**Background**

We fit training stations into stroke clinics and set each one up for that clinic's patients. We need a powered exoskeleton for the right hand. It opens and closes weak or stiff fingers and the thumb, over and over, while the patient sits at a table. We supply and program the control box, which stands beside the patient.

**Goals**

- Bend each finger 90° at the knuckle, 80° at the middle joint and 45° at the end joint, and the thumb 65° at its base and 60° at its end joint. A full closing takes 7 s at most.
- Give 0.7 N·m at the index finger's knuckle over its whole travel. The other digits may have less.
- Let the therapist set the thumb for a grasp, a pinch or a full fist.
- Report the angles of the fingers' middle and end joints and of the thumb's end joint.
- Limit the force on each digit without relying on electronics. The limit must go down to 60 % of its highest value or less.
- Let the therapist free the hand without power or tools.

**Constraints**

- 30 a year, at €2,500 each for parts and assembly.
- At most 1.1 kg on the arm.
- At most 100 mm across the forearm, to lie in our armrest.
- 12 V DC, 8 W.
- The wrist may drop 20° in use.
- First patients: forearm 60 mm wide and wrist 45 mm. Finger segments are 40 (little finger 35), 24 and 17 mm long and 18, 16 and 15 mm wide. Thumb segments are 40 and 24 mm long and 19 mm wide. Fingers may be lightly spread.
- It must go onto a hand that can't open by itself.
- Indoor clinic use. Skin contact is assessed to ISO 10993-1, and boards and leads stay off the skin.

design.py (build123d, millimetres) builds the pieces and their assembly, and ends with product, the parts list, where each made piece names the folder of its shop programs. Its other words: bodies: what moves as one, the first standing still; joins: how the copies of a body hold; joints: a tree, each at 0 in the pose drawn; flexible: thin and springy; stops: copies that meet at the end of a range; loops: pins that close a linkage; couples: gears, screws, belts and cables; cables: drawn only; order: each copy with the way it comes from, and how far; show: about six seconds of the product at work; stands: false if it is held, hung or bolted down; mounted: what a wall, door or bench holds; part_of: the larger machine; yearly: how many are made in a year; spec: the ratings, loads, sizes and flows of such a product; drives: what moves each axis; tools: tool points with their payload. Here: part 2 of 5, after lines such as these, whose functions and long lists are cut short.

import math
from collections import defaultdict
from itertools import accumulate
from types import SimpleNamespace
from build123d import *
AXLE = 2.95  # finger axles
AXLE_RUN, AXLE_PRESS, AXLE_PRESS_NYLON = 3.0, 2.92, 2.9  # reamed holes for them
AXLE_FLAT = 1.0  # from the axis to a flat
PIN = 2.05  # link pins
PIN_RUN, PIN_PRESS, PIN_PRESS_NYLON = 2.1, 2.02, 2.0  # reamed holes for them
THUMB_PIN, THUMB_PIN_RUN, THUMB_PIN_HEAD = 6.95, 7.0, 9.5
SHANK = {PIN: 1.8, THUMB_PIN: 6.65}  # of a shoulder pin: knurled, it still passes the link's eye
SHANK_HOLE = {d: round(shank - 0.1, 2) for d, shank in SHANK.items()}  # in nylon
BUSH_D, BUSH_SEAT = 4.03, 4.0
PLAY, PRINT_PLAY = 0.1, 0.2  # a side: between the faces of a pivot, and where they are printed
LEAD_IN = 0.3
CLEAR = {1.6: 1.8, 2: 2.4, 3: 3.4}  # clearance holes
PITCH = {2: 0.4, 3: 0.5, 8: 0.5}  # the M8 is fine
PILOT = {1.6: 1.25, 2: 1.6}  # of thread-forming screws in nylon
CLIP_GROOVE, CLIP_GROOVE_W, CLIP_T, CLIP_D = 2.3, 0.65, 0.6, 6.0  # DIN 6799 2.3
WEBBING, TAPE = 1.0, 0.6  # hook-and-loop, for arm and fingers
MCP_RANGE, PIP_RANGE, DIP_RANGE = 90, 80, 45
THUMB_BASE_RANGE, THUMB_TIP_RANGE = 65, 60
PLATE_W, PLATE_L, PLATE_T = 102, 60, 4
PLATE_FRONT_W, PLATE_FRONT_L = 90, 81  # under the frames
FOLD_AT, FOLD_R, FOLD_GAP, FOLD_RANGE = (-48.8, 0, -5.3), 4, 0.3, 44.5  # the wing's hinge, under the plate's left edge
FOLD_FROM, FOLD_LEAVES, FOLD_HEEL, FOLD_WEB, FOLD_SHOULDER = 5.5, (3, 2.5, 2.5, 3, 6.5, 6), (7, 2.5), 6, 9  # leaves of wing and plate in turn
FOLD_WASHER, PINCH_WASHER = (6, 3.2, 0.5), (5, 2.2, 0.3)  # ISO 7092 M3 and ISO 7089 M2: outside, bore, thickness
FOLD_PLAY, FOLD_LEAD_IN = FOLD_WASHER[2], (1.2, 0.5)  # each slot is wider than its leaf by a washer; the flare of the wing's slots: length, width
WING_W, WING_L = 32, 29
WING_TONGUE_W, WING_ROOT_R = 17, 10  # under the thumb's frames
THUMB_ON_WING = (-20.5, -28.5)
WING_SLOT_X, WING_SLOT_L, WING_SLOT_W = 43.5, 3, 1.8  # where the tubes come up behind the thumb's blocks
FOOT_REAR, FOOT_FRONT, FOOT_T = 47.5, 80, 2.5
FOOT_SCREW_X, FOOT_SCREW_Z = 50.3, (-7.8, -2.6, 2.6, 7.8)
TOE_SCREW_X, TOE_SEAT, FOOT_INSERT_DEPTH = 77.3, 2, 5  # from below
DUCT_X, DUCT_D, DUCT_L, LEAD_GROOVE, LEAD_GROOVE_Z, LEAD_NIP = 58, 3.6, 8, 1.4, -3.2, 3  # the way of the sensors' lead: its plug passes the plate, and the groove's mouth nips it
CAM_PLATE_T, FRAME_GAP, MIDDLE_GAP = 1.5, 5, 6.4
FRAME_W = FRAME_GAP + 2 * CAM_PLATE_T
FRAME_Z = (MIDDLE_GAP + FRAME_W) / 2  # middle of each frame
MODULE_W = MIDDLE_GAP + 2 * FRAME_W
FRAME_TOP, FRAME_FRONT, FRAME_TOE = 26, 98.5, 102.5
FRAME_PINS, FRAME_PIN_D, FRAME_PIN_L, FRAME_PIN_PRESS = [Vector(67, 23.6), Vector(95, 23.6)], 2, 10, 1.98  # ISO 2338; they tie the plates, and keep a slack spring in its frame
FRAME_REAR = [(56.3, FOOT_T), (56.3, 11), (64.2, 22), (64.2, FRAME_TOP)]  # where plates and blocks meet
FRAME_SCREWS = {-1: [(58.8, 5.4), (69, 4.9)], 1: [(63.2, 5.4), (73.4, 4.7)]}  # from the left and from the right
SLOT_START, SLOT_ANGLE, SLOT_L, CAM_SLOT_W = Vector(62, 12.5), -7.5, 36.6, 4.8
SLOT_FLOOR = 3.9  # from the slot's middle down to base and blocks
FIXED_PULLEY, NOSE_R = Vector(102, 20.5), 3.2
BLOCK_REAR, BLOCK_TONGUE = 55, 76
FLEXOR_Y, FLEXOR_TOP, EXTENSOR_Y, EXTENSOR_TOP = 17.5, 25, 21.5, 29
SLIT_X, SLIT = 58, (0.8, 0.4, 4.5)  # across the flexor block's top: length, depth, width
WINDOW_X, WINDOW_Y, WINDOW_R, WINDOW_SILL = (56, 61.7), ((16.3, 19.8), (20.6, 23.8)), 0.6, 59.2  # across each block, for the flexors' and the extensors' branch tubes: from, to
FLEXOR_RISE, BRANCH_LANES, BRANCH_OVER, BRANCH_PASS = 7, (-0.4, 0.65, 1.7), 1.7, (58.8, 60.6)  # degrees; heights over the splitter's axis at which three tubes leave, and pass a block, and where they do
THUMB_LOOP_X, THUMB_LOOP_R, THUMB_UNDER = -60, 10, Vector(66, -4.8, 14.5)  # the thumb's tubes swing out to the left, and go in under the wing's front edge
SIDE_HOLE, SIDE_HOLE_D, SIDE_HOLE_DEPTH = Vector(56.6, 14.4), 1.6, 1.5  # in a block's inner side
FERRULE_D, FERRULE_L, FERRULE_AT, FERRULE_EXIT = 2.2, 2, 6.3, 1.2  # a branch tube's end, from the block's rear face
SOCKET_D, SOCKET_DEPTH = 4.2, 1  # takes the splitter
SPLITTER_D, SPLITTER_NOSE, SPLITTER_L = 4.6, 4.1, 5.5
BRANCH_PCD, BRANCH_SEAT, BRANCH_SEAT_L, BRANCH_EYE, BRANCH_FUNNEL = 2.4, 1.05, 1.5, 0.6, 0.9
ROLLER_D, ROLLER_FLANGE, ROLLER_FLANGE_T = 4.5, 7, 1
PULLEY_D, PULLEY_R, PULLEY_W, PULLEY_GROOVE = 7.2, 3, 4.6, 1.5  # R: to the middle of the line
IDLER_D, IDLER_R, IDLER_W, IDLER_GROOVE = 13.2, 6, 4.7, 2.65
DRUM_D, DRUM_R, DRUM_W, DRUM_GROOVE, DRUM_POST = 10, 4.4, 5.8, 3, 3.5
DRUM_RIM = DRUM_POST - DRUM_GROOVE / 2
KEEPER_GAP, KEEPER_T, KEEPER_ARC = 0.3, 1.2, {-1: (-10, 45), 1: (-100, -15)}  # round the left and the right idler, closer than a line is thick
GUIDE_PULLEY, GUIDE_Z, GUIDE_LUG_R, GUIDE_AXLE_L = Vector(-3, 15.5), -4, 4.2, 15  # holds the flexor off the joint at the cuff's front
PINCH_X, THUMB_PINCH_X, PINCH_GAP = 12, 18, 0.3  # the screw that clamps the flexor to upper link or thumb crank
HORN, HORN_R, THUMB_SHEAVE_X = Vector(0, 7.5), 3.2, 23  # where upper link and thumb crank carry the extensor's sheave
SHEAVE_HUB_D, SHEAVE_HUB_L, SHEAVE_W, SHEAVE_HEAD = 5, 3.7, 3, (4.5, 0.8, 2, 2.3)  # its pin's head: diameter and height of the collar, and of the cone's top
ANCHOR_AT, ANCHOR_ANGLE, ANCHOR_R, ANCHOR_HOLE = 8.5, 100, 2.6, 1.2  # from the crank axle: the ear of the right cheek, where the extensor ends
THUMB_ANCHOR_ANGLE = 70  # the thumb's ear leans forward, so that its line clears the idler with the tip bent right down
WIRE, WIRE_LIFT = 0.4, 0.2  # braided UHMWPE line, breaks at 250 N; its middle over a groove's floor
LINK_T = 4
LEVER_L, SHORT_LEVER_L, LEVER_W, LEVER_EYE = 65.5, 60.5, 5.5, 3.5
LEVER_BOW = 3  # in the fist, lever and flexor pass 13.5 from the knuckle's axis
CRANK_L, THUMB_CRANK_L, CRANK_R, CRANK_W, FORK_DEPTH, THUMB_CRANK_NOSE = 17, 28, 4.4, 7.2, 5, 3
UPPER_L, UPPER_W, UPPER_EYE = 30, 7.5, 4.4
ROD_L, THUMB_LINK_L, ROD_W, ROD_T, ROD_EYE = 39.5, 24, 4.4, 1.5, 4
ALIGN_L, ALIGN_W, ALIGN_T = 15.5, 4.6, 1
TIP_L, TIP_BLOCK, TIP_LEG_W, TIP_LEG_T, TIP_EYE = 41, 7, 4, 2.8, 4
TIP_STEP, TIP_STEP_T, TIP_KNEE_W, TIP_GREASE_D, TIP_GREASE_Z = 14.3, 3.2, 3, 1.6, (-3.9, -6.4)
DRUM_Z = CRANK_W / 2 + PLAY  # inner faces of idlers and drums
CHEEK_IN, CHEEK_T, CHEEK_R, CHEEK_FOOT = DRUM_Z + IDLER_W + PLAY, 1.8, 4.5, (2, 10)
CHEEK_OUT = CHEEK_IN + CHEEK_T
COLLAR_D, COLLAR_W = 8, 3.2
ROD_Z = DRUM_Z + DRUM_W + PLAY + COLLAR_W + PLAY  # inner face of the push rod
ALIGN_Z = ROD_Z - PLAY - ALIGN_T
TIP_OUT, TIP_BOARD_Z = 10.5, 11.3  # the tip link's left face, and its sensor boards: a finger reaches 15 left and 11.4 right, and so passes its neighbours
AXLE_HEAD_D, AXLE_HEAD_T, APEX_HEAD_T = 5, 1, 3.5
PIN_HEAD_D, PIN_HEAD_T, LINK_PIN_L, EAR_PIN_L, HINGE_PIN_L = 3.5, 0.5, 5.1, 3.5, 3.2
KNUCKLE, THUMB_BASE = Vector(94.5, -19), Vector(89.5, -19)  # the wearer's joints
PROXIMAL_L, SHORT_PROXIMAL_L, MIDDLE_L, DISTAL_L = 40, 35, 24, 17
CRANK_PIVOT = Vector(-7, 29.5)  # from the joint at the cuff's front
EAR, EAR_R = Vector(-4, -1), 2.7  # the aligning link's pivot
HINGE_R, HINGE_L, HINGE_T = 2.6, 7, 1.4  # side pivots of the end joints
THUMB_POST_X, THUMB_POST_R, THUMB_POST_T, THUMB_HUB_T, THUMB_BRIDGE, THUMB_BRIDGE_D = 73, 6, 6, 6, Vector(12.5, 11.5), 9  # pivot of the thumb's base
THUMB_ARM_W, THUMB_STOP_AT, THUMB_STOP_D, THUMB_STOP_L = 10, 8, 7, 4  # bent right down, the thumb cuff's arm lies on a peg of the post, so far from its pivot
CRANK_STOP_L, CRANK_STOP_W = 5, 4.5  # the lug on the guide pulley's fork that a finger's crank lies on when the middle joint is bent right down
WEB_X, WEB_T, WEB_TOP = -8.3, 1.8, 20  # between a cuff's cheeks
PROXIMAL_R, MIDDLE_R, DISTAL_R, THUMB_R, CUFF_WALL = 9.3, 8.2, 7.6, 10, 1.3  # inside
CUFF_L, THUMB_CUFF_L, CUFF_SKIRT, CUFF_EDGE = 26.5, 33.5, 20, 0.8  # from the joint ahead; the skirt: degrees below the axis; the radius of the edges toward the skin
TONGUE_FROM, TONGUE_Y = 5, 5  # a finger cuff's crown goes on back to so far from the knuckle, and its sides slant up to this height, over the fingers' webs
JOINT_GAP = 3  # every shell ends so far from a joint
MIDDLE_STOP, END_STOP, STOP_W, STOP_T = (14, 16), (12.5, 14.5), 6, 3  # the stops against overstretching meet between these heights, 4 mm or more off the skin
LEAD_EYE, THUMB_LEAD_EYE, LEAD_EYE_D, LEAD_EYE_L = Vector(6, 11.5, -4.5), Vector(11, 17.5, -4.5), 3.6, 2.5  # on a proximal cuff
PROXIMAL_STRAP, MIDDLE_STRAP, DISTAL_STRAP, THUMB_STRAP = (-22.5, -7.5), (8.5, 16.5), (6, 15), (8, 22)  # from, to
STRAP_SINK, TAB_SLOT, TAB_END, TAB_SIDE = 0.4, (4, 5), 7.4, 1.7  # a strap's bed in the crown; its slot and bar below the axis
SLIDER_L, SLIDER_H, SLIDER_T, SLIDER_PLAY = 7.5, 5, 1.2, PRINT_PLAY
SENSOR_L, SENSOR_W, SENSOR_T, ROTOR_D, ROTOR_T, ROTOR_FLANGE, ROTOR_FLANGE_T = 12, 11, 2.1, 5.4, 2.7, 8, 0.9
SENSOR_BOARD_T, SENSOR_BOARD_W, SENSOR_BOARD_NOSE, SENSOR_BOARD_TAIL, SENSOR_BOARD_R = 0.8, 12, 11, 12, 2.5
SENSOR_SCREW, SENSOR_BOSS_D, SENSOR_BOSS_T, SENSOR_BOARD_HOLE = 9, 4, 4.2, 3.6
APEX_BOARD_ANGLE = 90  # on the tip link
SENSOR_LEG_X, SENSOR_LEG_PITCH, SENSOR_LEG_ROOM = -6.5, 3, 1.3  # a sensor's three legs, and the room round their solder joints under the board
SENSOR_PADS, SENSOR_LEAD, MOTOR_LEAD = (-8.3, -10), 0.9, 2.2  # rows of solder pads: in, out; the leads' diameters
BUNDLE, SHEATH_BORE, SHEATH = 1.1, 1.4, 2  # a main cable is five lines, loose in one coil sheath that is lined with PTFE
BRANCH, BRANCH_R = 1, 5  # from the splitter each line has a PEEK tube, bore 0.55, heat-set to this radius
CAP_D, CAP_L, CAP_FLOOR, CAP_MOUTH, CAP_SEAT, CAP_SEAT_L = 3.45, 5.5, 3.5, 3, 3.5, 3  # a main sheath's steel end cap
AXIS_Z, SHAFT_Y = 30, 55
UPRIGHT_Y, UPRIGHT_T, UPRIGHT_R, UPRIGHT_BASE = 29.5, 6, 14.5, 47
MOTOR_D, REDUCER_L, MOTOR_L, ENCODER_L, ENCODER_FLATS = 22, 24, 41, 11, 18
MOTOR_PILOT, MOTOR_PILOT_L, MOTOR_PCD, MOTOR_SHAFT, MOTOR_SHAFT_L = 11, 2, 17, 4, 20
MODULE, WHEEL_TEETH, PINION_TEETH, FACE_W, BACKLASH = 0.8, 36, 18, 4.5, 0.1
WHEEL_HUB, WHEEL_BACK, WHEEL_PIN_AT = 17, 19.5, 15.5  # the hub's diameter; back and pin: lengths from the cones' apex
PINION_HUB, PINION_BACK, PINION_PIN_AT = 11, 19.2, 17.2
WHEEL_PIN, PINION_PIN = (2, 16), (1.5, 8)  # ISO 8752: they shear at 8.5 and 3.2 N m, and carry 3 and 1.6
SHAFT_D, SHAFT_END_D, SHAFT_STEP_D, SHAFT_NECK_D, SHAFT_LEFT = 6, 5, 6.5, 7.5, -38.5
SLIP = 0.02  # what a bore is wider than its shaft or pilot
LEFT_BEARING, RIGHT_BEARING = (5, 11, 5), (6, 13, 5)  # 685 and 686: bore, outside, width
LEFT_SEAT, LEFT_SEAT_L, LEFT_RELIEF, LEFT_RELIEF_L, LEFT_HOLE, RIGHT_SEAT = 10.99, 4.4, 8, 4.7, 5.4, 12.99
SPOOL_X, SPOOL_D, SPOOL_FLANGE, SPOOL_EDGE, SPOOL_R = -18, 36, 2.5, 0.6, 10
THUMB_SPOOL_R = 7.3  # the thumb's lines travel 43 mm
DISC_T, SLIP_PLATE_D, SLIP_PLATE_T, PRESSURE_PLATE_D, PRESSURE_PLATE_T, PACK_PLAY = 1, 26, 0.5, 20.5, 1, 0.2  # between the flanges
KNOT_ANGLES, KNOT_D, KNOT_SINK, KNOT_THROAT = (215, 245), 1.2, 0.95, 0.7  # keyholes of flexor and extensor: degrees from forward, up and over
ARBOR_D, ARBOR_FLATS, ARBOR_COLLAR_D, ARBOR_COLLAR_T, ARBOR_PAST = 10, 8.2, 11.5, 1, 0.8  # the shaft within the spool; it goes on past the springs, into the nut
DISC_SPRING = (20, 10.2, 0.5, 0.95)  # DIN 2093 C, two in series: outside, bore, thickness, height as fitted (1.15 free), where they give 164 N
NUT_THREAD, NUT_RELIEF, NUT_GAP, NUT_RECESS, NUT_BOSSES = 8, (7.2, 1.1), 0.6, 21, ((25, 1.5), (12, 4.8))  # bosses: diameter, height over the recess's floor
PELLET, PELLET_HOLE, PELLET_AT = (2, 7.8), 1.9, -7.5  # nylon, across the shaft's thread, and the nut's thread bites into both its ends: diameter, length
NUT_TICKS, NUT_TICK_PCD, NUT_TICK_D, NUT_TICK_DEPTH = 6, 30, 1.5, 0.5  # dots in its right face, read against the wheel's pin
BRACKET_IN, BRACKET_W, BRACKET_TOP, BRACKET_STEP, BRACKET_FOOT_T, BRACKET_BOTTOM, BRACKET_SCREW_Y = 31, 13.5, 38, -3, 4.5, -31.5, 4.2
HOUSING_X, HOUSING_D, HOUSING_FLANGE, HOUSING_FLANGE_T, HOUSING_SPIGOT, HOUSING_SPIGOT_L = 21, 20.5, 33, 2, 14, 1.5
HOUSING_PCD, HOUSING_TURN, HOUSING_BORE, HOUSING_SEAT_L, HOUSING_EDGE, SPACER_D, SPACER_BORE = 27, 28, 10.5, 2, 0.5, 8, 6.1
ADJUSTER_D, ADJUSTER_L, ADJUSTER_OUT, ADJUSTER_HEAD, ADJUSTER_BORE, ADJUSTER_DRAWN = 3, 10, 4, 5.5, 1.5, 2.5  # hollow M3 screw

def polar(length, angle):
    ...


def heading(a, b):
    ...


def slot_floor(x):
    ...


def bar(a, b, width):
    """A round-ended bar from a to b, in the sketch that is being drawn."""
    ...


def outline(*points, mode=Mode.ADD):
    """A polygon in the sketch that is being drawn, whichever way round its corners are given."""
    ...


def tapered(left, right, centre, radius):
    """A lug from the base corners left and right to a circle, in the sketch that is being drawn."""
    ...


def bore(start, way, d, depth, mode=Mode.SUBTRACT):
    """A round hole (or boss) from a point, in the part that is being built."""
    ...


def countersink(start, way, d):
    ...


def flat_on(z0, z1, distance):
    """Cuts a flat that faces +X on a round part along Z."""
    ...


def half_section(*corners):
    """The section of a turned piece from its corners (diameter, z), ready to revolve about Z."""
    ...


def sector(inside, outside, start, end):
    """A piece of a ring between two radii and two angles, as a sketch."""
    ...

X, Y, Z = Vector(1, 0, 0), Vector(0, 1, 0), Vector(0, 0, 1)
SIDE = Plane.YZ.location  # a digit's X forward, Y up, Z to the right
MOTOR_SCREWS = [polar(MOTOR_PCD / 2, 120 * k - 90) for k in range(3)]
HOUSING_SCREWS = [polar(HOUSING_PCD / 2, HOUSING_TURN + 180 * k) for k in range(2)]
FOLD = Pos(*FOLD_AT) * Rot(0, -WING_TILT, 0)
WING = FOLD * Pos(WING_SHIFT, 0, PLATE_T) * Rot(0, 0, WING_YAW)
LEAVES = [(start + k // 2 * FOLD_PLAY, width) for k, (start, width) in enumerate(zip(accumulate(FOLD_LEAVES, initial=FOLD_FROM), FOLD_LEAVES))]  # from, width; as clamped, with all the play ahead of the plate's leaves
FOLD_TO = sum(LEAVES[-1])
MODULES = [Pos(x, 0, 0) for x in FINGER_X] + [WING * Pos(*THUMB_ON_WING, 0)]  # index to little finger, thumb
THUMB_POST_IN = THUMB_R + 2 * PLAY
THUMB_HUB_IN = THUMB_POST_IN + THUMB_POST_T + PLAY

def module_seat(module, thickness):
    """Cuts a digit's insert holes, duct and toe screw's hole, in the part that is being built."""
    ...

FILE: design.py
def make_thumb_wing():
    """Down, it sets the thumb against the index finger; raised, it holds the thumb beside the fist. One screw clamps its leaves to the plate's."""
    right, left = (THUMB_ON_WING[0] + way * WING_TONGUE_W / 2 for way in (1, -1))
    post, reach = THUMB_ON_WING[0] - THUMB_POST_IN - THUMB_POST_T, PLATE_FRONT_L + THUMB_ON_WING[1]
    edge = -PLATE_W / 2 - FOLD_AT[0]
    peg = THUMB_BASE + Vector(THUMB_STOP_AT, -(THUMB_ARM_W + THUMB_STOP_D) / 2).rotate(Axis.Z, heading(Vector(), THUMB_BRIDGE) - THUMB_BASE_RANGE)
    outer = Plane(MODULES[4] * SIDE).offset(-THUMB_POST_IN - THUMB_POST_T)
    with BuildPart() as wing:
        with BuildSketch(Plane(WING)) as plan:
            outline((-WING_W, 0), (WING_W, 0), (WING_W, WING_L), (right, WING_L), (right, reach), (post, reach), (post, reach - 3 * THUMB_POST_R), (-WING_W, WING_L))
            fillet(plan.vertices().sort_by_distance((right, WING_L, 0))[0], WING_ROOT_R)
        extrude(amount=-PLATE_T)
        split(bisect_by=Plane(FOLD * SIDE), keep=Keep.BOTTOM)
        with Locations(FOLD * Pos(0, FOLD_TO, 0)):
            Box(2 * FOLD_R, FOLD_R, 4 * FOLD_R, align=(Align.CENTER, Align.MIN, Align.CENTER), mode=Mode.SUBTRACT)
        bore(FOLD_AT, Y, 2 * FOLD_R, LEAVES[-1][0], Mode.ADD)
        with BuildSketch(Pos(*FOLD_AT) * Rot(90, 0, FOLD_RANGE)):  # raised, this shoulder butts on the plate's edge
            outline((edge, FOLD_R / 2), (edge, -FOLD_AT[2]), (edge - FOLD_SHOULDER, FOLD_R / 2))
        extrude(amount=-LEAVES[-1][0])
        with Locations(FOLD):  # only a hood is left over the screw's head
            Box(3 * FOLD_R, FOLD_FROM, 2 * FOLD_R, align=(Align.CENTER, Align.MIN, Align.MAX), mode=Mode.SUBTRACT)
        bore(FOLD.position + Y * FOLD_FROM, -Y, FOLD_WASHER[0] + PRINT_PLAY, 2 * FOLD_FROM)
        for start, width in LEAVES[1::2]:
            bore(FOLD.position + Y * start, Y, 2 * (FOLD_R + FOLD_GAP), width + FOLD_PLAY)
            with BuildSketch(Plane(FOLD)):
                end, (length, flare) = start + width + FOLD_PLAY, FOLD_LEAD_IN
                outline((FOLD_R - length, start), (FOLD_R, start - flare), (FOLD_R, end + flare), (FOLD_R - length, end))
            extrude(amount=FOLD_R, both=True, mode=Mode.SUBTRACT)
        bore(FOLD_AT, Y, CLEAR[3], FOLD_TO)
        with BuildSketch(Plane(MODULES[4] * SIDE).offset(-THUMB_POST_IN)):  # post of the thumb's pivot, which bears the lever's push
            tapered((PLATE_FRONT_L, -1), (2 * THUMB_POST_X - PLATE_FRONT_L, -1), THUMB_BASE, THUMB_POST_R)
            with Locations(THUMB_BASE):
                Circle(SHANK_HOLE[THUMB_PIN] / 2, mode=Mode.SUBTRACT)
        extrude(amount=-THUMB_POST_T)
        with BuildSketch(outer):  # the thumb's stop
            bar(THUMB_BASE, peg, THUMB_STOP_D)
            with Locations(THUMB_BASE):
                Circle(THUMB_POST_R - 1, mode=Mode.SUBTRACT)
        extrude(amount=THUMB_STOP_L)
        bore(outer.from_local_coords(peg), -outer.z_dir, THUMB_STOP_D, THUMB_STOP_L, Mode.ADD)
        module_seat(MODULES[4], PLATE_T)
        with BuildSketch(Plane(MODULES[4])):
            for side in (-1, 1):
                up = Vector(side * FRAME_Z, WING_SLOT_X)
                bar(up, up + polar(WING_SLOT_L, heading(up, Vector(THUMB_UNDER.Z + side * BRANCH, THUMB_UNDER.X))), WING_SLOT_W)
        extrude(amount=-PLATE_T, mode=Mode.SUBTRACT)
    return wing.part


# ================================================================ forearm drive
def make_reducer():
    """Bought, with motor, encoder and output shaft: the face lies on z = 0, the shaft points to +z."""
    with BuildPart() as reducer:
        Cylinder(MOTOR_D / 2, REDUCER_L, align=(Align.CENTER, Align.CENTER, Align.MAX))
        bore((0, 0, 0), Z, MOTOR_PILOT, MOTOR_PILOT_L, Mode.ADD)
        bore((0, 0, MOTOR_PILOT_L), -Z, MOTOR_SHAFT + 0.1, 10)
        for p in MOTOR_SCREWS:
            bore(p, -Z, 2, 4)  # M2
    return reducer.part


def make_motor():
    with BuildPart() as motor:
        bore((0, 0, -REDUCER_L), -Z, MOTOR_D, MOTOR_L, Mode.ADD)
        chamfer(motor.edges().filter_by(GeomType.CIRCLE), 0.3)
    return motor.part


ENCODER_Z = -REDUCER_L - MOTOR_L


def make_encoder():
    with BuildPart() as encoder:
        with BuildSketch(Plane.XY.offset(ENCODER_Z)):
            Circle(MOTOR_D / 2 - 0.3)
            Rectangle(ENCODER_FLATS + 2, MOTOR_D / 2 - 1, align=(Align.CENTER, Align.MAX))  # its lead comes out of this foot
            with Locations((0, 1 - MOTOR_D / 2)):
                Rectangle(MOTOR_D, MOTOR_D, align=(Align.CENTER, Align.MAX), mode=Mode.SUBTRACT)
        extrude(amount=-ENCODER_L)
        bore((0, 0, ENCODER_Z - ENCODER_L), Z, 3, 0.6)
    return encoder.part


def make_motor_shaft():
    with BuildPart() as shaft:
        bore((0, 0, -7), Z, MOTOR_SHAFT, MOTOR_SHAFT_L + 7, Mode.ADD)
        chamfer(shaft.edges().sort_by(Axis.Z)[-1], LEAD_IN)
        bore((-MOTOR_SHAFT, 0, SHAFT_Y - UPRIGHT_Y - PINION_PIN_AT), X, PINION_PIN[0], 2 * MOTOR_SHAFT)
    return shaft.part


def bevel_gear(teeth, mate, hub, back, bore_d, pin_at, pin_d):
    """A bought straight bevel gear: the apex of its cones at the origin, its hub toward +z, its pin's hole along x."""
    cone = math.atan2(teeth, mate)
    reach = MODULE * math.hypot(teeth, mate) / 2
    inner = 1 - FACE_W / reach
    spot = lambda up: (reach * math.sin(cone) + up * math.cos(cone), reach * math.cos(cone) - up * math.sin(cone))  # r, z on the back cone
    pitch_r, pressure = MODULE * teeth / 2 / math.cos(cone), math.radians(20)
    involute = lambda a: math.tan(a) - a

    def half_tooth(up):
        r = max(pitch_r + up, pitch_r * math.cos(pressure))
        return r * ((math.pi * MODULE / 2 - BACKLASH) / (2 * pitch_r) + involute(pressure) - involute(math.acos(pitch_r * math.cos(pressure) / r)))

    heights = [MODULE * k for k in (-1.5, -0.6, 0.2, 0.95)]
    flank = [Vector(spot(up)[0], half_tooth(up), spot(up)[1]) for up in heights]
    tooth = flank + [Vector(p.X, -p.Y, p.Z) for p in flank[::-1]]
    root, rim = spot(-1.25 * MODULE), spot(-2.5 * MODULE)
    with BuildPart() as gear:
        revolve(half_section((bore_d, rim[1] * inner), (2 * rim[0] * inner, rim[1] * inner), (2 * root[0] * inner, root[1] * inner), (2 * root[0], root[1]),
                             (2 * rim[0], rim[1]), (hub, rim[1]), (hub, back - LEAD_IN), (hub - 2 * LEAD_IN, back), (bore_d, back)), Axis.Z)
        one = Solid.make_loft([Wire.make_polygon([p * f for p in tooth]) for f in (0.998, inner + 0.002)], ruled=True)
        add([one.rotate(Axis.Z, k * 360 / teeth) for k in range(teeth)])
        bore((-hub, 0, pin_at), X, pin_d, 2 * hub)
    return gear.part


def make_bevel_wheel():
    return bevel_gear(WHEEL_TEETH, PINION_TEETH, WHEEL_HUB, WHEEL_BACK, SHAFT_D + SLIP, WHEEL_PIN_AT, WHEEL_PIN[0])


def make_bevel_pinion():
    return bevel_gear(PINION_TEETH, WHEEL_TEETH, PINION_HUB, PINION_BACK, MOTOR_SHAFT + SLIP, PINION_PIN_AT, PINION_PIN[0])


SHAFT_RIGHT = HOUSING_X + RIGHT_BEARING[2] + 1
LEFT_FACE = LEFT_BEARING[2] - LEFT_SEAT_L - BRACKET_IN  # of the left bearing, toward the spool
LANE = DISC_T + SLIP_PLATE_T
PACK_LEFT, PACK_RIGHT = (SPOOL_X + way * (len(MODULES) * LANE + SLIP_PLATE_T) / 2 for way in (-1, 1))
SPOOL_LEFT, NUT_SEAT = PACK_LEFT - SPOOL_FLANGE, PACK_RIGHT + PRESSURE_PLATE_T + 2 * DISC_SPRING[3]
ARBOR_END, NUT_END = NUT_SEAT + ARBOR_PAST, NUT_SEAT + NUT_BOSSES[1][1]
FLATS_FROM = PACK_LEFT - SLIP_PLATE_T
SHAFT_STEPS = [(SHAFT_END_D, SHAFT_LEFT), (SHAFT_STEP_D, LEFT_FACE), (SHAFT_NECK_D, LEFT_FACE + 0.7), (ARBOR_COLLAR_D, SPOOL_LEFT), (ARBOR_D, SPOOL_LEFT + ARBOR_COLLAR_T),
               (NUT_RELIEF[0], ARBOR_END), (NUT_THREAD, ARBOR_END + NUT_RELIEF[1]), (SHAFT_D, NUT_END + 2 * PITCH[NUT_THREAD])]  # diameter, from


def make_cross_shaft():
    """Along z, from the motor's axis. Its ends are seats of a 685 and a 686 bearing; two flats turn the slip plates."""
    with BuildPart() as shaft:
        for (d, start), (_, end) in zip(SHAFT_STEPS, SHAFT_STEPS[1:] + [(0, SHAFT_RIGHT)]):
            bore((0, 0, start), Z, d, end - start, Mode.ADD)
        rims = shaft.edges().filter_by(GeomType.CIRCLE).sort_by(Axis.Z)
        chamfer([rims[0], rims[-1], *[rims.filter_by(lambda e: math.isclose(e.radius, d / 2))[-1] for d in (ARBOR_D, NUT_THREAD)]], LEAD_IN)
        with Locations(Rot(0, 0, 0), Rot(0, 0, 180)):
            flat_on(FLATS_FROM, ARBOR_END, ARBOR_FLATS / 2)
        bore((-SHAFT_D, 0, WHEEL_PIN_AT), X, WHEEL_PIN[0], 2 * SHAFT_D)
        bore((-NUT_THREAD, 0, PELLET_AT), X, PELLET_HOLE, 2 * NUT_THREAD)
    return shaft.part


def flange_rim(z):
    """Corners of the rim of a flange that begins at z."""
    return [(SPOOL_D - 2 * SPOOL_EDGE, z), (SPOOL_D, z + SPOOL_EDGE), (SPOOL_D, z + SPOOL_FLANGE - SPOOL_EDGE), (SPOOL_D - 2 * SPOOL_EDGE, z + SPOOL_FLANGE)]


def make_spool():
    """The spool's fixed flange: the pack of discs and plates presses it against the shaft's collar."""
    hole, recess = ARBOR_D + SLIP, ARBOR_COLLAR_D + PLAY
    with BuildPart() as spool:
        revolve(half_section((hole, SPOOL_FLANGE), (hole, ARBOR_COLLAR_T), (recess, ARBOR_COLLAR_T), (recess, 0), *flange_rim(0)), Axis.Z)
    return spool.part


NUT_FACE = PACK_RIGHT + NUT_GAP - NUT_SEAT
NUT_DOTS = [polar(NUT_TICK_PCD / 2, k * 360 / NUT_TICKS) + Z * (NUT_FACE + SPOOL_FLANGE) for k in range(NUT_TICKS)]


def make_release_nut():
    """The spool's right flange, from the floor of its recess; its rim is knurled. It sets the force for the patient, and the nylon pellet in the shaft's thread keeps it set.
    Home on the arbor's end, a disc slips at 37 N, the most that can be set; one, two and three dots back, at 31, 24 and 17 N. A whole turn back frees all five, with both springs still on the arbor."""
    (wide, low), (narrow, high), pilot = *NUT_BOSSES, ARBOR_D + PACK_PLAY
    with BuildPart() as nut:
        revolve(half_section((NUT_THREAD, ARBOR_PAST), (pilot, ARBOR_PAST), (pilot, 0), (NUT_RECESS, 0), (NUT_RECESS, NUT_FACE), *flange_rim(NUT_FACE), (wide, NUT_FACE + SPOOL_FLANGE),
                             (wide, low), (narrow, low), (narrow, high), (NUT_THREAD, high)), Axis.Z)
        for p in NUT_DOTS:
            bore(p, -Z, NUT_TICK_D, NUT_TICK_DEPTH)
    return nut.part


def keyed_plate(d, thickness):
    with BuildPart() as plate:
        with BuildSketch() as hole:
            Circle((ARBOR_D + PACK_PLAY) / 2)
            Rectangle(ARBOR_FLATS + PACK_PLAY, d, mode=Mode.INTERSECT)
        bore((0, 0, 0), Z, d, thickness, Mode.ADD)
        extrude(hole.sketch, amount=thickness, mode=Mode.SUBTRACT)
    return plate.part


def make_slip_plate():
    """Drives the discs on either side by friction, and keeps each digit's lines in their own lane."""
    return keyed_plate(SLIP_PLATE_D, SLIP_PLATE_T)


def make_pressure_plate():
    return keyed_plate(PRESSURE_PLATE_D, PRESSURE_PLATE_T)


def line_disc(radius):
    """A digit's two lines wind on its rim, their knots in its keyholes. It slips between its plates at 37 N of pull at most: 2 faces x 0.15 x 164 N x 7.6 mm / 10 mm."""
    rim = radius - WIRE_LIFT
    with BuildPart() as disc:
        with BuildSketch():
            Circle(rim)
            Circle((ARBOR_D + PACK_PLAY) / 2, mode=Mode.SUBTRACT)
            with Locations(*[Rot(0, 0, angle) * Pos(rim - KNOT_SINK, 0) for angle in KNOT_ANGLES]):
                Circle(KNOT_D / 2, mode=Mode.SUBTRACT)
                Rectangle(2 * KNOT_SINK, KNOT_THROAT, align=(Align.MIN, Align.CENTER), mode=Mode.SUBTRACT)
        extrude(amount=DISC_T)
    return disc.part


def make_finger_disc():
    return line_disc(SPOOL_R)


def make_thumb_disc():
    return line_disc(THUMB_SPOOL_R)


def make_bearing_housing():
    """From its face toward the gear. The seat takes a 686 bearing."""
    length, seat, depth = BRACKET_IN - HOUSING_X, RIGHT_SEAT, RIGHT_BEARING[2]
    flange, end = length - HOUSING_FLANGE_T, length + HOUSING_SPIGOT_L
    with BuildPart() as housing:
        revolve(half_section((seat + 2 * LEAD_IN, 0), (HOUSING_D - 2 * HOUSING_EDGE, 0), (HOUSING_D, HOUSING_EDGE), (HOUSING_D, flange), (HOUSING_FLANGE - 2 * HOUSING_EDGE, flange), (HOUSING_FLANGE, flange + HOUSING_EDGE),
                             (HOUSING_FLANGE, length), (HOUSING_SPIGOT, length), (HOUSING_SPIGOT, end - LEAD_IN), (HOUSING_SPIGOT - 2 * LEAD_IN, end),
                             (HOUSING_BORE, end), (HOUSING_BORE, depth), (seat, depth), (seat, LEAD_IN)), Axis.Z)
        for p in HOUSING_SCREWS:
            bore(p, Z, CLEAR[3], end)
    return housing.part


def make_spacer_ring():  # sets the mesh
    with BuildPart() as ring:
        with BuildSketch():
            Circle(SPACER_D / 2)
            Circle(SPACER_BORE / 2, mode=Mode.SUBTRACT)
        extrude(amount=HOUSING_X - WHEEL_BACK)
    return ring.part


def make_sheath_adjuster():
    """A hollow screw: backing it out of the guide tensions the cable. Its knurled head turns round the sheath's cap, which only the lines' pull keeps in its seat."""
    with BuildPart() as adjuster:
        revolve(half_section((ADJUSTER_BORE, -ADJUSTER_L), (ADJUSTER_D - 2 * LEAD_IN, -ADJUSTER_L), (ADJUSTER_D, LEAD_IN - ADJUSTER_L), (ADJUSTER_D, 0),
                             (ADJUSTER_HEAD, 0), (ADJUSTER_HEAD, ADJUSTER_OUT), (ADJUSTER_BORE, ADJUSTER_OUT)), Axis.Z)
        bore((0, 0, ADJUSTER_OUT), -Z, CAP_SEAT, CAP_SEAT_L)
    return adjuster.part


BRANCH_SEATS = [polar(BRANCH_PCD / 2, -90 - 72 * n) for n in range(5)]  # index to little finger, thumb: the index finger's is the lowest, and the thumb's lies on its side


def make_splitter():
    """An open cup, from z = 0, for the main sheath's cap. Each branch tube butts in a seat of its own; its line is fed from the digit, and comes out in plain view in the cup's floor."""
    with BuildPart() as splitter:
        shoulder = SPLITTER_L - SOCKET_DEPTH
        revolve(half_section((CAP_SEAT, 0), (SPLITTER_D, 0), (SPLITTER_D, shoulder), (SPLITTER_NOSE, shoulder), (SPLITTER_NOSE, SPLITTER_L), (0, SPLITTER_L), (0, CAP_SEAT_L), (CAP_SEAT, CAP_SEAT_L)), Axis.Z)
        for p in BRANCH_SEATS:
            bore(p + Z * SPLITTER_L, -Z, BRANCH_SEAT, BRANCH_SEAT_L)
            bore(p + Z * SPLITTER_L, -Z, BRANCH_EYE, SPLITTER_L - CAP_SEAT_L)
            countersink(p + Z * CAP_SEAT_L, Z, BRANCH_FUNNEL)
    return splitter.part


def make_end_cap():
    """Crimped on a main sheath; it bears on z = 0, and pulls out of its seat when the lines are slack. They gather in its bell mouth."""
    with BuildPart() as cap:
        revolve(half_section((CAP_MOUTH, 0), (CAP_D, 0), (CAP_D, CAP_L), (SHEATH, CAP_L), (SHEATH, CAP_FLOOR), (SHEATH_BORE, CAP_FLOOR), (SHEATH_BORE, CAP_SEAT_L)), Axis.Z)
    return cap.part


# ================================================================ pulley block
ALL_FRAME_SCREWS = FRAME_SCREWS[-1] + FRAME_SCREWS[1]
SLOT_END = SLOT_START + polar(SLOT_L, SLOT_ANGLE)


def windows():
    """Cuts the ways of the branch tubes, in the sketch that is being drawn."""
    for low, high in WINDOW_Y:
        with Locations((WINDOW_X[0], low)):
            RectangleRounded(WINDOW_X[1] - WINDOW_X[0], high - low, WINDOW_R, align=Align.MIN, mode=Mode.SUBTRACT)


def make_digit_base():
    with BuildPart() as base:
        with BuildSketch(Plane.XZ):
            with Locations(((FOOT_REAR + FOOT_FRONT) / 2, 0)):
                RectangleRounded(FOOT_FRONT - FOOT_REAR, MODULE_W, 1)
        extrude(amount=-FOOT_T)
        with BuildSketch():  # rib between the two frames
            rear = FRAME_REAR[0][0]
            outline((rear, FOOT_T), (FOOT_FRONT, FOOT_T), (FOOT_FRONT, slot_floor(FOOT_FRONT)), (rear, slot_floor(SLOT_START.X)))
        extrude(amount=MIDDLE_GAP / 2, both=True)
        for x, y in ALL_FRAME_SCREWS:
            bore((x, y, -MIDDLE_GAP / 2), Z, PILOT[2], MIDDLE_GAP)
        bore((TOE_SCREW_X, 0, 0), Y, PILOT[2], FRAME_TOP)
        with BuildSketch(Plane.XZ):  # groove for the sensors' lead
            bar((DUCT_X, 0), (FOOT_FRONT, LEAD_GROOVE_Z), LEAD_GROOVE)
        extrude(amount=-LEAD_GROOVE, mode=Mode.SUBTRACT)
        with Locations((FOOT_FRONT, SENSOR_LEAD - PLAY, LEAD_GROOVE_Z)):
            Box(LEAD_NIP, LEAD_GROOVE, 2 * LEAD_GROOVE, align=(Align.MAX, Align.MIN, Align.CENTER))
        for z in FOOT_SCREW_Z:
            bore((FOOT_SCREW_X, 0, z), Y, CLEAR[2], FOOT_T)
    return base.part


def make_cam_plate():
    with BuildPart() as plate:
        with BuildSketch() as blank:
            outline(*FRAME_REAR, (FRAME_FRONT, FRAME_TOP), FIXED_PULLEY + polar(NOSE_R, 20), FIXED_PULLEY + polar(NOSE_R, -35), (FRAME_TOE, FIXED_PULLEY.Y - 2 * NOSE_R), (FRAME_TOE, FOOT_T))
            fillet(blank.vertices().filter_by(lambda v: v.X > FRAME_FRONT - 1), 1.5)
            with Locations((SLOT_START + SLOT_END) / 2):
                SlotCenterToCenter(SLOT_L, CAM_SLOT_W, rotation=SLOT_ANGLE, mode=Mode.SUBTRACT)
            with Locations(*ALL_FRAME_SCREWS):
                Circle(1.1, mode=Mode.SUBTRACT)
            with Locations(FIXED_PULLEY):
                Circle(PIN_PRESS / 2, mode=Mode.SUBTRACT)
            with Locations(*FRAME_PINS):
                Circle(FRAME_PIN_PRESS / 2, mode=Mode.SUBTRACT)
            windows()
        extrude(amount=CAM_PLATE_T)
    return plate.part


BLOCK_AXES = {-1: (Vector(BLOCK_REAR, FLEXOR_Y), polar(1, FLEXOR_RISE)), 1: (Vector(BLOCK_REAR, EXTENSOR_Y), X)}  # of each block's ferrule: from, way


def cable_block(side, top, bevel):
    """Closes a frame at the rear. Its own branch tube comes in from behind or from the left, and pushes it against the plates; the others pass across."""
    edge = [(x - PLAY, y) for x, y in FRAME_REAR[:3]]
    socket_at, way = BLOCK_AXES[side]
    with BuildPart() as block:
        with BuildSketch():
            outline((BLOCK_REAR, FOOT_T), *edge, (edge[2][0], top), (BLOCK_REAR + bevel, top), (BLOCK_REAR, top - bevel))
            windows()
        extrude(amount=FRAME_W / 2, both=True)
        with BuildSketch():  # tongue between the plates, round the carriage's pulley
            outline((BLOCK_REAR, FOOT_T), (BLOCK_TONGUE, FOOT_T), (BLOCK_TONGUE, SLOT_START.Y), (edge[2][0], SLOT_START.Y), edge[2], (BLOCK_REAR, edge[2][1]))
            with Locations((SLOT_START + SLOT_END) / 2):
                SlotCenterToCenter(SLOT_L, 2 * SLOT_FLOOR, rotation=SLOT_ANGLE, mode=Mode.SUBTRACT)
            with Locations(*ALL_FRAME_SCREWS):
                Circle(1.1, mode=Mode.SUBTRACT)
            windows()
            with Locations((WINDOW_SILL, SLOT_START.Y)):
                Rectangle(WINDOW_X[1] - WINDOW_SILL, FLEXOR_Y - SLOT_START.Y, align=Align.MIN, mode=Mode.SUBTRACT)
        extrude(amount=FRAME_GAP / 2, both=True)
        bore(socket_at, X, SOCKET_D, SOCKET_DEPTH)
        bore(socket_at, X, BRANCH_PCD + BRANCH + 2 * PLAY, WINDOW_SILL - BLOCK_REAR)
        bore(SIDE_HOLE - Z * side * FRAME_W / 2, Z * side, SIDE_HOLE_D, SIDE_HOLE_DEPTH)
        bore(socket_at, way, FERRULE_D + PRINT_PLAY, FERRULE_AT + FERRULE_L)
        bore(socket_at, way, FERRULE_EXIT, FRAME_TOP)
    return block.part


def make_flexor_block():
    with BuildPart() as block:
        add(cable_block(-1, FLEXOR_TOP, 1.2))
        with Locations((SLIT_X, FLEXOR_TOP, 0)):
            Box(*SLIT, align=(Align.CENTER, Align.MAX, Align.CENTER), mode=Mode.SUBTRACT)
    return block.part


def make_extensor_block():
    return cable_block(1, EXTENSOR_TOP, 0.3)


def make_ferrule():
    with BuildPart() as ferrule:
        revolve(half_section((BRANCH + PLAY, 0), (FERRULE_D, 0), (FERRULE_D, FERRULE_L), (WIRE + 2 * PLAY, FERRULE_L), (WIRE + 2 * PLAY, FERRULE_L / 2), (BRANCH + PLAY, FERRULE_L / 2)), Axis.Z)
    return ferrule.part

def flat_link(length, width, thickness, eyes, holes):
    """A link cut from plate, from its first pivot along +X: (radius of each eye), (diameter of each hole)."""
    with BuildPart() as link:
        with BuildSketch():
            bar((0, 0), (length, 0), width)
            for x, eye, hole in zip((0, length), eyes, holes):
                with Locations((x, 0)):
                    if eye > width / 2:
                        Circle(eye)
                    Circle(hole / 2, mode=Mode.SUBTRACT)
        extrude(amount=thickness)
    return link.part


def lever(length):
    with BuildPart() as link:
        with BuildSketch():
            with BuildLine(mode=Mode.PRIVATE):
                bow = ThreePointArc((0, 0), (length / 2, LEVER_BOW), (length, 0))
            SlotArc(bow, LEVER_W)
            for x, hole in ((0, AXLE_PRESS), (length, BUSH_SEAT)):
                with Locations((x, 0)):
                    Circle(LEVER_EYE)
                    Circle(hole / 2, mode=Mode.SUBTRACT)
        extrude(amount=LINK_T)
    return link.part


def make_lever():
    return lever(LEVER_L)


def make_short_lever():
    return lever(SHORT_LEVER_L)


def bush(length):
    with BuildPart() as part:
        revolve(half_section((AXLE_RUN, 0), (BUSH_D, 0), (BUSH_D, length - 0.15), (BUSH_D - 0.3, length), (AXLE_RUN, length)), Axis.Z)
    return part.part


FORK_W = LINK_T + 2 * PLAY
FORK_CHEEK = (CRANK_W - FORK_W) / 2


def make_lever_bush():
    return bush(LINK_T)


def make_crank_bush():
    return bush(FORK_CHEEK)


CARRIAGE_L = 2 * FRAME_Z + PULLEY_W


def plain_axle(length):
    with BuildPart() as axle:
        Cylinder(AXLE / 2, length)
        chamfer(axle.edges().filter_by(GeomType.CIRCLE), LEAD_IN)
    return axle.part


def make_carriage_axle():
    return plain_axle(CARRIAGE_L)


def make_guide_axle():
    return plain_axle(GUIDE_AXLE_L)


ROLLER_L = ROLLER_FLANGE_T + PLAY + CAM_PLATE_T


def make_cam_roller():
    with BuildPart() as roller:
        revolve(half_section((AXLE_RUN, 0), (ROLLER_FLANGE, 0), (ROLLER_FLANGE, ROLLER_FLANGE_T), (ROLLER_D, ROLLER_FLANGE_T), (ROLLER_D, ROLLER_L), (AXLE_RUN, ROLLER_L)), Axis.Z)
    return roller.part


def sheave(d, radius, width, groove, rim):
    """A pulley from z = 0, with one groove that begins at rim."""
    floor = 2 * (radius - WIRE_LIFT)
    return half_section((AXLE_RUN, 0), (d, 0), (d, rim), (floor, rim), (floor, rim + groove), (d, rim + groove), (d, width), (AXLE_RUN, width))


def make_small_pulley():
    with BuildPart() as pulley:
        revolve(sheave(PULLEY_D, PULLEY_R, PULLEY_W, PULLEY_GROOVE, (PULLEY_W - PULLEY_GROOVE) / 2), Axis.Z)
    return pulley.part


def make_pulley_pin():
    with BuildPart() as pin:
        Cylinder(PIN / 2, FRAME_W)
        chamfer(pin.edges().filter_by(GeomType.CIRCLE), 0.2)
        Cylinder(AXLE / 2, FRAME_GAP)
    return pin.part


# ================================================================ finger linkage
def make_idler():
    with BuildPart() as idler:
        revolve(sheave(IDLER_D, IDLER_R, IDLER_W, IDLER_GROOVE, (IDLER_W - IDLER_GROOVE) / 2), Axis.Z)
    return idler.part


SHEAVE_L = SHEAVE_HUB_L + SHEAVE_W
SHEAVE_GROOVE = [SHEAVE_L - (SHEAVE_W + way * PULLEY_GROOVE) / 2 for way in (1, -1)]
SHEAVE_PIN_L = LINK_T + SHEAVE_L + 2 * PLAY


def make_link_sheave():
    """The extensor turns back round it, and so pulls the upper link with twice its tension."""
    (near, far), floor = SHEAVE_GROOVE, 2 * (PULLEY_R - WIRE_LIFT)
    with BuildPart() as pulley:
        revolve(half_section((AXLE_RUN, 0), (SHEAVE_HUB_D, 0), (SHEAVE_HUB_D, SHEAVE_HUB_L), (PULLEY_D, SHEAVE_HUB_L), (PULLEY_D, near), (floor, near), (floor, far), (PULLEY_D, far),
                             (PULLEY_D, SHEAVE_L), (AXLE_RUN, SHEAVE_L)), Axis.Z)
    return pulley.part


def make_sheave_pin():
    collar, collar_t, top, height = SHEAVE_HEAD
    with BuildPart() as pin:
        revolve(half_section((0, height), (top, height), (collar, collar_t), (collar, 0), (AXLE, 0), *axle_tip(-SHEAVE_PIN_L)), Axis.Z)
    return pin.part


def make_cable_drum():
    with BuildPart() as drum:
        revolve(sheave(DRUM_D, DRUM_R, DRUM_W, DRUM_GROOVE, DRUM_RIM), Axis.Z)
        bore((0, 0, DRUM_POST), X, 2, DRUM_D)  # M2, for the post
    return drum.part


def crank(length, forks, nose=0):
    with BuildPart() as link:
        with BuildSketch():
            bar((0, 0), (length + nose, 0), 2 * CRANK_R)
            Circle(AXLE_PRESS / 2, mode=Mode.SUBTRACT)
            with Locations((length, 0)):
                Circle((BUSH_SEAT if length in forks else AXLE_PRESS) / 2, mode=Mode.SUBTRACT)
        extrude(amount=CRANK_W / 2, both=True)
        with Locations(*[(x, 0, 0) for x in forks]):
            Box(2 * FORK_DEPTH, 4 * CRANK_R, FORK_W, mode=Mode.SUBTRACT)
        if length not in forks:
            bore((THUMB_SHEAVE_X, 0, -CRANK_W / 2), Z, AXLE_PRESS, CRANK_W)
            bore((THUMB_PINCH_X, 0, -CRANK_W / 2), Z, 2, CRANK_W)  # M2
    return link.part


def make_crank():
    return crank(CRANK_L, (0, CRANK_L))


def make_thumb_crank():
    return crank(THUMB_CRANK_L, (0,), THUMB_CRANK_NOSE)


def make_upper_link():
    with BuildPart() as link:
        with BuildSketch():
            bar((0, 0), (UPPER_L, 0), UPPER_W)
            tapered((-UPPER_W / 2, 0), (UPPER_W, 0), HORN, HORN_R)
            with Locations((0, 0), (UPPER_L, 0)):
                Circle(UPPER_EYE)
            with Locations((0, 0), (UPPER_L, 0), HORN):
                Circle(AXLE_PRESS / 2, mode=Mode.SUBTRACT)
        extrude(amount=LINK_T)
        bore((PINCH_X, 0, 0), Z, 2, LINK_T)  # M2
    return link.part


def make_push_rod():
    return flat_link(ROD_L, ROD_W, ROD_T, (ROD_EYE, ROD_W / 2), (AXLE_RUN, PIN_RUN))


def make_thumb_link():
    return flat_link(THUMB_LINK_L, ROD_W, ROD_T, (ROD_EYE, ROD_EYE), (AXLE_RUN, PIN_RUN))


def make_aligning_link():
    return flat_link(ALIGN_L, ALIGN_W, ALIGN_T, (0, 0), (PIN_RUN, PIN_RUN))


def make_slider():
    with BuildPart() as slider:
        with BuildSketch():
            RectangleRounded(SLIDER_L, SLIDER_H, 0.6)
            Circle(PIN_PRESS / 2, mode=Mode.SUBTRACT)
        extrude(amount=SLIDER_T)
    return slider.part


def headed_pin(length, d=PIN, head=PIN_HEAD_D, head_t=PIN_HEAD_T, shoulder=0):
    """With a shoulder, that length runs in a link, and the knurled shank beyond is pressed into nylon up to it."""
    tip, step = (SHANK[d], [(d, -shoulder), (SHANK[d], -shoulder)]) if shoulder else (d, [])
    with BuildPart() as pin:
        revolve(half_section((0, head_t), (head, head_t), (head, 0), (d, 0), *step, (tip, 0.15 - length), (tip - 0.3, -length), (0, -length)), Axis.Z)
    return pin.part


def make_link_pin():
    return headed_pin(LINK_PIN_L)


def make_hinge_pin():
    """Knurled under its head."""
    return headed_pin(HINGE_PIN_L)


def make_ear_pin():
    return headed_pin(EAR_PIN_L, shoulder=ALIGN_T + 2 * PLAY)


def make_lug_pin():
    return headed_pin(LINK_PIN_L, shoulder=ROD_T + 2 * PLAY)


THUMB_PIN_L = THUMB_POST_T + THUMB_HUB_T + 2 * PLAY


def make_thumb_pin():
    return headed_pin(THUMB_PIN_L, THUMB_PIN, THUMB_PIN_HEAD, AXLE_HEAD_T, THUMB_PIN_L - THUMB_POST_T)


def clip_groove(face):
    """Corners of the groove of a clip that lies left of that face."""
    return [(AXLE, face), (CLIP_GROOVE, face), (CLIP_GROOVE, face - CLIP_GROOVE_W), (AXLE, face - CLIP_GROOVE_W)]


def axle_tip(z):
    return [(AXLE, z + LEAD_IN), (AXLE - 2 * LEAD_IN, z), (0, z)]


CRANK_AXLE_END = -(CHEEK_OUT + SENSOR_BOARD_T + ROTOR_T + 0.3)
TIP_AXLE_END = -(TIP_BOARD_Z + SENSOR_BOARD_T + ROTOR_T + 0.2)
CRANK_AXLE_FLAT, TIP_AXLE_FLAT, TIP_AXLE_CLIP = -CHEEK_OUT - 0.4, -TIP_BOARD_Z - 0.4, -TIP_OUT - PLAY
LINK_AXLE_FLAT, FLAT_W = DRUM_Z + DRUM_POST, 2.5


def make_crank_axle():
    head = CHEEK_OUT + PLAY
    with BuildPart() as axle:
        revolve(half_section((0, head + AXLE_HEAD_T), (AXLE_HEAD_D, head + AXLE_HEAD_T), (AXLE_HEAD_D, head), (AXLE, head), *axle_tip(CRANK_AXLE_END)), Axis.Z)
        flat_on(CRANK_AXLE_END, CRANK_AXLE_FLAT, AXLE_FLAT)  # turns the sensor
    return axle.part


def make_tip_axle():
    """Knurled under its head."""
    head = LINK_T / 2
    with BuildPart() as axle:
        revolve(half_section((0, head + APEX_HEAD_T), (AXLE_HEAD_D, head + APEX_HEAD_T), (AXLE_HEAD_D, head), (AXLE, head), *clip_groove(TIP_AXLE_CLIP), *axle_tip(TIP_AXLE_END)), Axis.Z)
        flat_on(TIP_AXLE_END, TIP_AXLE_FLAT, AXLE_FLAT)  # turns the sensor
    return axle.part


def make_link_axle():
    """Its head keeps the push rod on."""
    head = ROD_Z + ROD_T + PLAY
    with BuildPart() as axle:
        revolve(half_section((0, head + PIN_HEAD_T), (AXLE_HEAD_D, head + PIN_HEAD_T), (AXLE_HEAD_D, head), (AXLE, head), *axle_tip(-CRANK_W / 2)), Axis.Z)
        flat_on(LINK_AXLE_FLAT - FLAT_W / 2, LINK_AXLE_FLAT + FLAT_W / 2, AXLE_FLAT)  # for the drum's post
    return axle.part


def make_link_collar():
    return ring(COLLAR_D, AXLE_RUN, 0, COLLAR_W)


TIP_IN = LINK_T / 2 + 2 * PLAY
TIP_BOARDS = [(Vector(0, 0), APEX_BOARD_ANGLE), (Vector(TIP_L, 0), 180)]  # axle, and the way to the board's screw


def make_tip_link():
    """From the apex along +X to the fingertip; it steps to the left, so as to pass beside the finger."""
    with BuildPart() as link:
        with BuildSketch(Plane.XY.offset(-TIP_IN)):
            RectangleRounded(TIP_BLOCK, TIP_BLOCK, 1)
        extrude(amount=TIP_IN - TIP_OUT)
        with BuildSketch(Plane.XZ):  # leg, step and leg
            knee, leg = -TIP_IN - TIP_KNEE_W, TIP_LEG_T - TIP_OUT
            outline((0, -TIP_IN), (TIP_STEP + TIP_STEP_T, -TIP_IN), (TIP_STEP + TIP_STEP_T, leg), (TIP_L, leg), (TIP_L, -TIP_OUT), (TIP_STEP, -TIP_OUT), (TIP_STEP, knee), (0, knee))
        extrude(amount=TIP_LEG_W / 2, both=True)
        with BuildSketch(Plane.XY.offset(-TIP_OUT)):  # eyes, and arms for the sensor boards
            for centre, angle in TIP_BOARDS:
                with Locations(centre):
                    Circle(TIP_EYE + (centre.X == 0))
                bar(centre, centre + polar(SENSOR_SCREW, angle), SENSOR_BOSS_D)
        extrude(amount=TIP_LEG_T)
        for centre, angle in TIP_BOARDS:
            screw = centre + polar(SENSOR_SCREW, angle) - Z * TIP_BOARD_Z
            bore(screw, Z, SENSOR_BOSS_D, SENSOR_BOSS_T, Mode.ADD)
            bore(screw, Z, PILOT[1.6], SENSOR_BOSS_T)
            bore(centre, -Z, AXLE_RUN, TIP_OUT)
        for z in TIP_GREASE_Z:
            bore((0, 0, z), -X, TIP_GREASE_D, TIP_BLOCK / 2)
    return link.part


def cuff_shell(radius, rear, front):
    """The half ring that lies on a phalanx, along X."""
    arc = 90 + CUFF_SKIRT
    with BuildPart() as shell:
        with BuildSketch(Plane.XY.rotated((-arc, 0, 0))) as wall:
            with Locations((rear, radius)):
                Rectangle(front - rear, CUFF_WALL, align=Align.MIN)
            fillet(wall.vertices().group_by(Axis.Y)[0], CUFF_EDGE)
        revolve(axis=Axis.X, revolution_arc=2 * arc)
    return shell.part


def joint_end(radius, x, way, joint_range):
    """Cuts a cuff's skirts back by half the range of the joint at x, so that 4.6 mm or more stay between two shells when it is bent."""
    far, edge = 2 * radius, x + way * JOINT_GAP
    with BuildSketch() as wedge:
        outline((x, 0), (edge, 0), (edge + way * far * math.tan(math.radians(joint_range / 2)), -far), (x, -far))
    extrude(wedge.sketch, amount=far, both=True, mode=Mode.SUBTRACT)


def stop_lug(radius, x, way, foot, stop, z=0):
    """A lug that leans from a cuff's crown to the joint at x, and meets the next cuff there between the heights of stop. Its foot ends so far from the joint."""
    crown, (low, high), toe = radius + CUFF_WALL, stop, JOINT_GAP + PRINT_PLAY
    with BuildPart() as lug:
        with BuildSketch(Plane.XY.offset(z)):
            outline(*[(x + way * back, y) for back, y in ((0, low), (toe, crown + PRINT_PLAY), (toe, radius / 2), (foot, radius / 2), (foot, crown + TAPE), (STOP_T, high), (0, high))])
        extrude(amount=STOP_W / 2, both=True)
        bore((x, 0, 0), X * way, 2 * radius + CUFF_WALL, foot)
    return lug.part


STOP_Z = GUIDE_AXLE_L - CHEEK_OUT - STOP_W / 2  # a proximal cuff's stop is the right half of its guide pulley's fork


def inner_hinge(radius):
    """Adds the eyes that an end cuff of that radius swings by."""
    for way in (-1, 1):
        with BuildSketch(Plane.XY.offset(way * (radius + PLAY))) as arm:
            bar((0, 0), (HINGE_L - HINGE_R, HINGE_T), 2 * HINGE_R)
        extrude(arm.sketch, amount=way * (HINGE_T - PLAY))
        bore((0, 0, 0), Z * way, PIN_RUN, radius + HINGE_T)


def outer_hinge(x, radius):
    """Adds the fork at x that takes an end cuff of that radius; its pins are pressed in."""
    inside, outside = radius + HINGE_T + PRINT_PLAY, radius + HINGE_PIN_L
    with BuildSketch() as arm:
        bar((x - HINGE_L + HINGE_R, 0), (x, 0), 2 * HINGE_R)
    extrude(arm.sketch, amount=outside, both=True)
    bore((x, 0, -inside), Z, 2 * (HINGE_R + 2 * PRINT_PLAY), 2 * inside)
    for way in (-1, 1):
        bore((x, 0, way * outside), Z * way, PIN_HEAD_D + 0.5, 2 * PIN_HEAD_T)
        bore((x, 0, 0), Z * way, PIN_PRESS_NYLON, outside)


def proximal_cuff(length, radius, joint_range, thumb=False):
    """From the knuckle along +X. Its cheeks carry the crank axle; the strap goes over its crown, through a window in each.
    The lines' pull cocks it, and the padded ends of its crown take that against the strap."""
    joint, front, eye = Vector(length, 0), length - JOINT_GAP, THUMB_LEAD_EYE if thumb else LEAD_EYE
    pivot, guide = joint + CRANK_PIVOT, joint + GUIDE_PULLEY
    anchor_angle = THUMB_ANCHOR_ANGLE if thumb else ANCHOR_ANGLE
    anchor = pivot + polar(ANCHOR_AT, anchor_angle)
    screw, keeper, bed = pivot + Vector(SENSOR_SCREW, 0), IDLER_D / 2 + KEEPER_GAP, radius + CUFF_WALL - STRAP_SINK
    heel, toe = (length - CUFF_L, CHEEK_FOOT[1]), (front - CUFF_WALL, CHEEK_FOOT[0])
    with BuildPart() as cuff:
        add(cuff_shell(radius, length - THUMB_CUFF_L if thumb else TONGUE_FROM, front))
        joint_end(radius, length, -1, joint_range)
        with BuildSketch(Plane.XY.offset(CHEEK_IN), Plane.XY.offset(-CHEEK_OUT)):
            tapered(heel, toe, pivot, CHEEK_R)
            gusset = heel[0] if thumb else TONGUE_FROM + CUFF_WALL
            outline(heel, (gusset, TONGUE_Y + CUFF_WALL / 2), (gusset, toe[1]), toe)
        extrude(amount=CHEEK_T)
        with BuildSketch(Plane.XY.offset(-CHEEK_OUT)):  # notch under the sensor board's solder joints
            with Locations(pivot + X * (SENSOR_LEG_X + SENSOR_LEG_ROOM)):
                RectangleRounded(SENSOR_L / 2, 2 * (SENSOR_LEG_PITCH + SENSOR_LEG_ROOM), SENSOR_LEG_ROOM, align=(Align.MAX, Align.CENTER))
        extrude(amount=CHEEK_T, mode=Mode.SUBTRACT)
        with BuildSketch(Plane.XY.offset(CHEEK_IN)):
            tapered(*[pivot + polar(CHEEK_R - 1, anchor_angle + turn) for turn in (90, -90)], anchor, ANCHOR_R)
            with Locations(anchor):
                Circle(ANCHOR_HOLE / 2, mode=Mode.SUBTRACT)
        extrude(amount=CHEEK_T)
        with BuildSketch(Plane.YZ.offset(eye.X)):  # eye of the sensors' lead
            bar((radius / 2, eye.Z), (eye.Y, eye.Z), LEAD_EYE_D)
            with Locations((eye.Y, eye.Z)):
                Circle(LEAD_GROOVE / 2, mode=Mode.SUBTRACT)
        extrude(amount=LEAD_EYE_L)
        for side, arc in KEEPER_ARC.items():
            for inside, width in ((CHEEK_R - 1, CHEEK_T), (keeper, CHEEK_T + IDLER_W - PRINT_PLAY)):
                with BuildSketch(Plane(origin=pivot + Z * side * CHEEK_OUT)):
                    add(sector(inside, keeper + KEEPER_T, *arc))
                extrude(amount=-side * width)
        with Locations((length + WEB_X, 0, 0)):
            Box(WEB_T, WEB_TOP, 2 * CHEEK_IN, align=(Align.CENTER, Align.MIN, Align.CENTER))
        with BuildSketch(Plane.XY.offset(-CHEEK_OUT)):  # fork of the guide pulley
            tapered((length + WEB_X, 0), (length - 4, 0), guide, GUIDE_LUG_R)
            outline((front - CUFF_WALL, 0), (front - CUFF_WALL, radius), (front, radius + CUFF_WALL), (length, MIDDLE_STOP[0]), (length, pivot.Y), (length + 2 * GUIDE_LUG_R, 0), mode=Mode.SUBTRACT)
        extrude(amount=GUIDE_AXLE_L)
        with BuildSketch(Plane.XY.offset(GUIDE_Z)):
            with Locations(guide):
                Circle(PULLEY_D / 2 + KEEPER_GAP)
                Rectangle(2 * GUIDE_LUG_R, GUIDE_LUG_R + PLAY, align=(Align.CENTER, Align.MIN))
            with Locations(guide - Y * (PULLEY_D / 2 + KEEPER_GAP)):
                Rectangle(GUIDE_LUG_R, PULLEY_D, align=Align.MIN)
        extrude(amount=PULLEY_W / 2 + PRINT_PLAY, both=True, mode=Mode.SUBTRACT)
        with BuildSketch(Plane.XY.offset(-CHEEK_OUT)):  # arm of the sensor board
            bar(pivot, screw, SENSOR_BOSS_D)
        extrude(amount=CHEEK_T)
        bore(screw - Z * CHEEK_OUT, Z, SENSOR_BOSS_D, SENSOR_BOSS_T, Mode.ADD)
        if thumb:
            outer_hinge(length, radius)
            with BuildSketch(Plane.XY.offset(-THUMB_HUB_IN)):  # arm back to the post on the wing
                bar((0, 0), THUMB_BRIDGE, THUMB_ARM_W)
                Circle(THUMB_POST_R)
                Circle(THUMB_PIN_RUN / 2, mode=Mode.SUBTRACT)
            extrude(amount=-THUMB_HUB_T)
            bore(THUMB_BRIDGE + Z * CHEEK_OUT, -Z, THUMB_BRIDGE_D, CHEEK_OUT + THUMB_HUB_IN, Mode.ADD)
        else:
            with BuildSketch():
                outline((TONGUE_FROM, TONGUE_Y), (0, TONGUE_Y), (0, -radius), (heel[0], -radius), (heel[0], 0))
            extrude(amount=2 * radius, both=True, mode=Mode.SUBTRACT)
            bore(joint + EAR, -Z, 2 * EAR_R, ALIGN_Z - PLAY, Mode.ADD)
            bore(joint + EAR, -Z, SHANK_HOLE[PIN], ALIGN_Z)
            with BuildSketch(Plane.XY.offset(STOP_Z - STOP_W / 2)):  # the crank's stop
                with Locations((length, guide.Y)):
                    Rectangle(CRANK_STOP_L, pivot.Y - guide.Y, align=(Align.MAX, Align.MIN))
                with Locations(pivot):
                    Rectangle(2 * CRANK_L, 2 * CRANK_R, rotation=finger_pose(length, 0, joint_range, 0).crank_angle, mode=Mode.SUBTRACT)
            extrude(amount=CRANK_STOP_W)
        with BuildSketch(Plane.YZ.offset(length + PROXIMAL_STRAP[0] - PRINT_PLAY)):  # the strap's way
            Circle(bed + 2 * TAPE + PRINT_PLAY)
            Circle(bed, mode=Mode.SUBTRACT)
        extrude(amount=PROXIMAL_STRAP[1] - PROXIMAL_STRAP[0] + 2 * PRINT_PLAY, mode=Mode.SUBTRACT)
        bore((0, 0, 0), X, 2 * radius, length + HINGE_L)
        bore(pivot - Z * CHEEK_OUT, Z, AXLE_RUN, 2 * CHEEK_OUT)
        bore(guide - Z * CHEEK_OUT, Z, AXLE_PRESS_NYLON, GUIDE_AXLE_L)
        bore(screw - Z * CHEEK_OUT, Z, PILOT[1.6], SENSOR_BOSS_T)
    return cuff.part


def make_proximal_cuff():
    return proximal_cuff(PROXIMAL_L, PROXIMAL_R, PIP_RANGE)
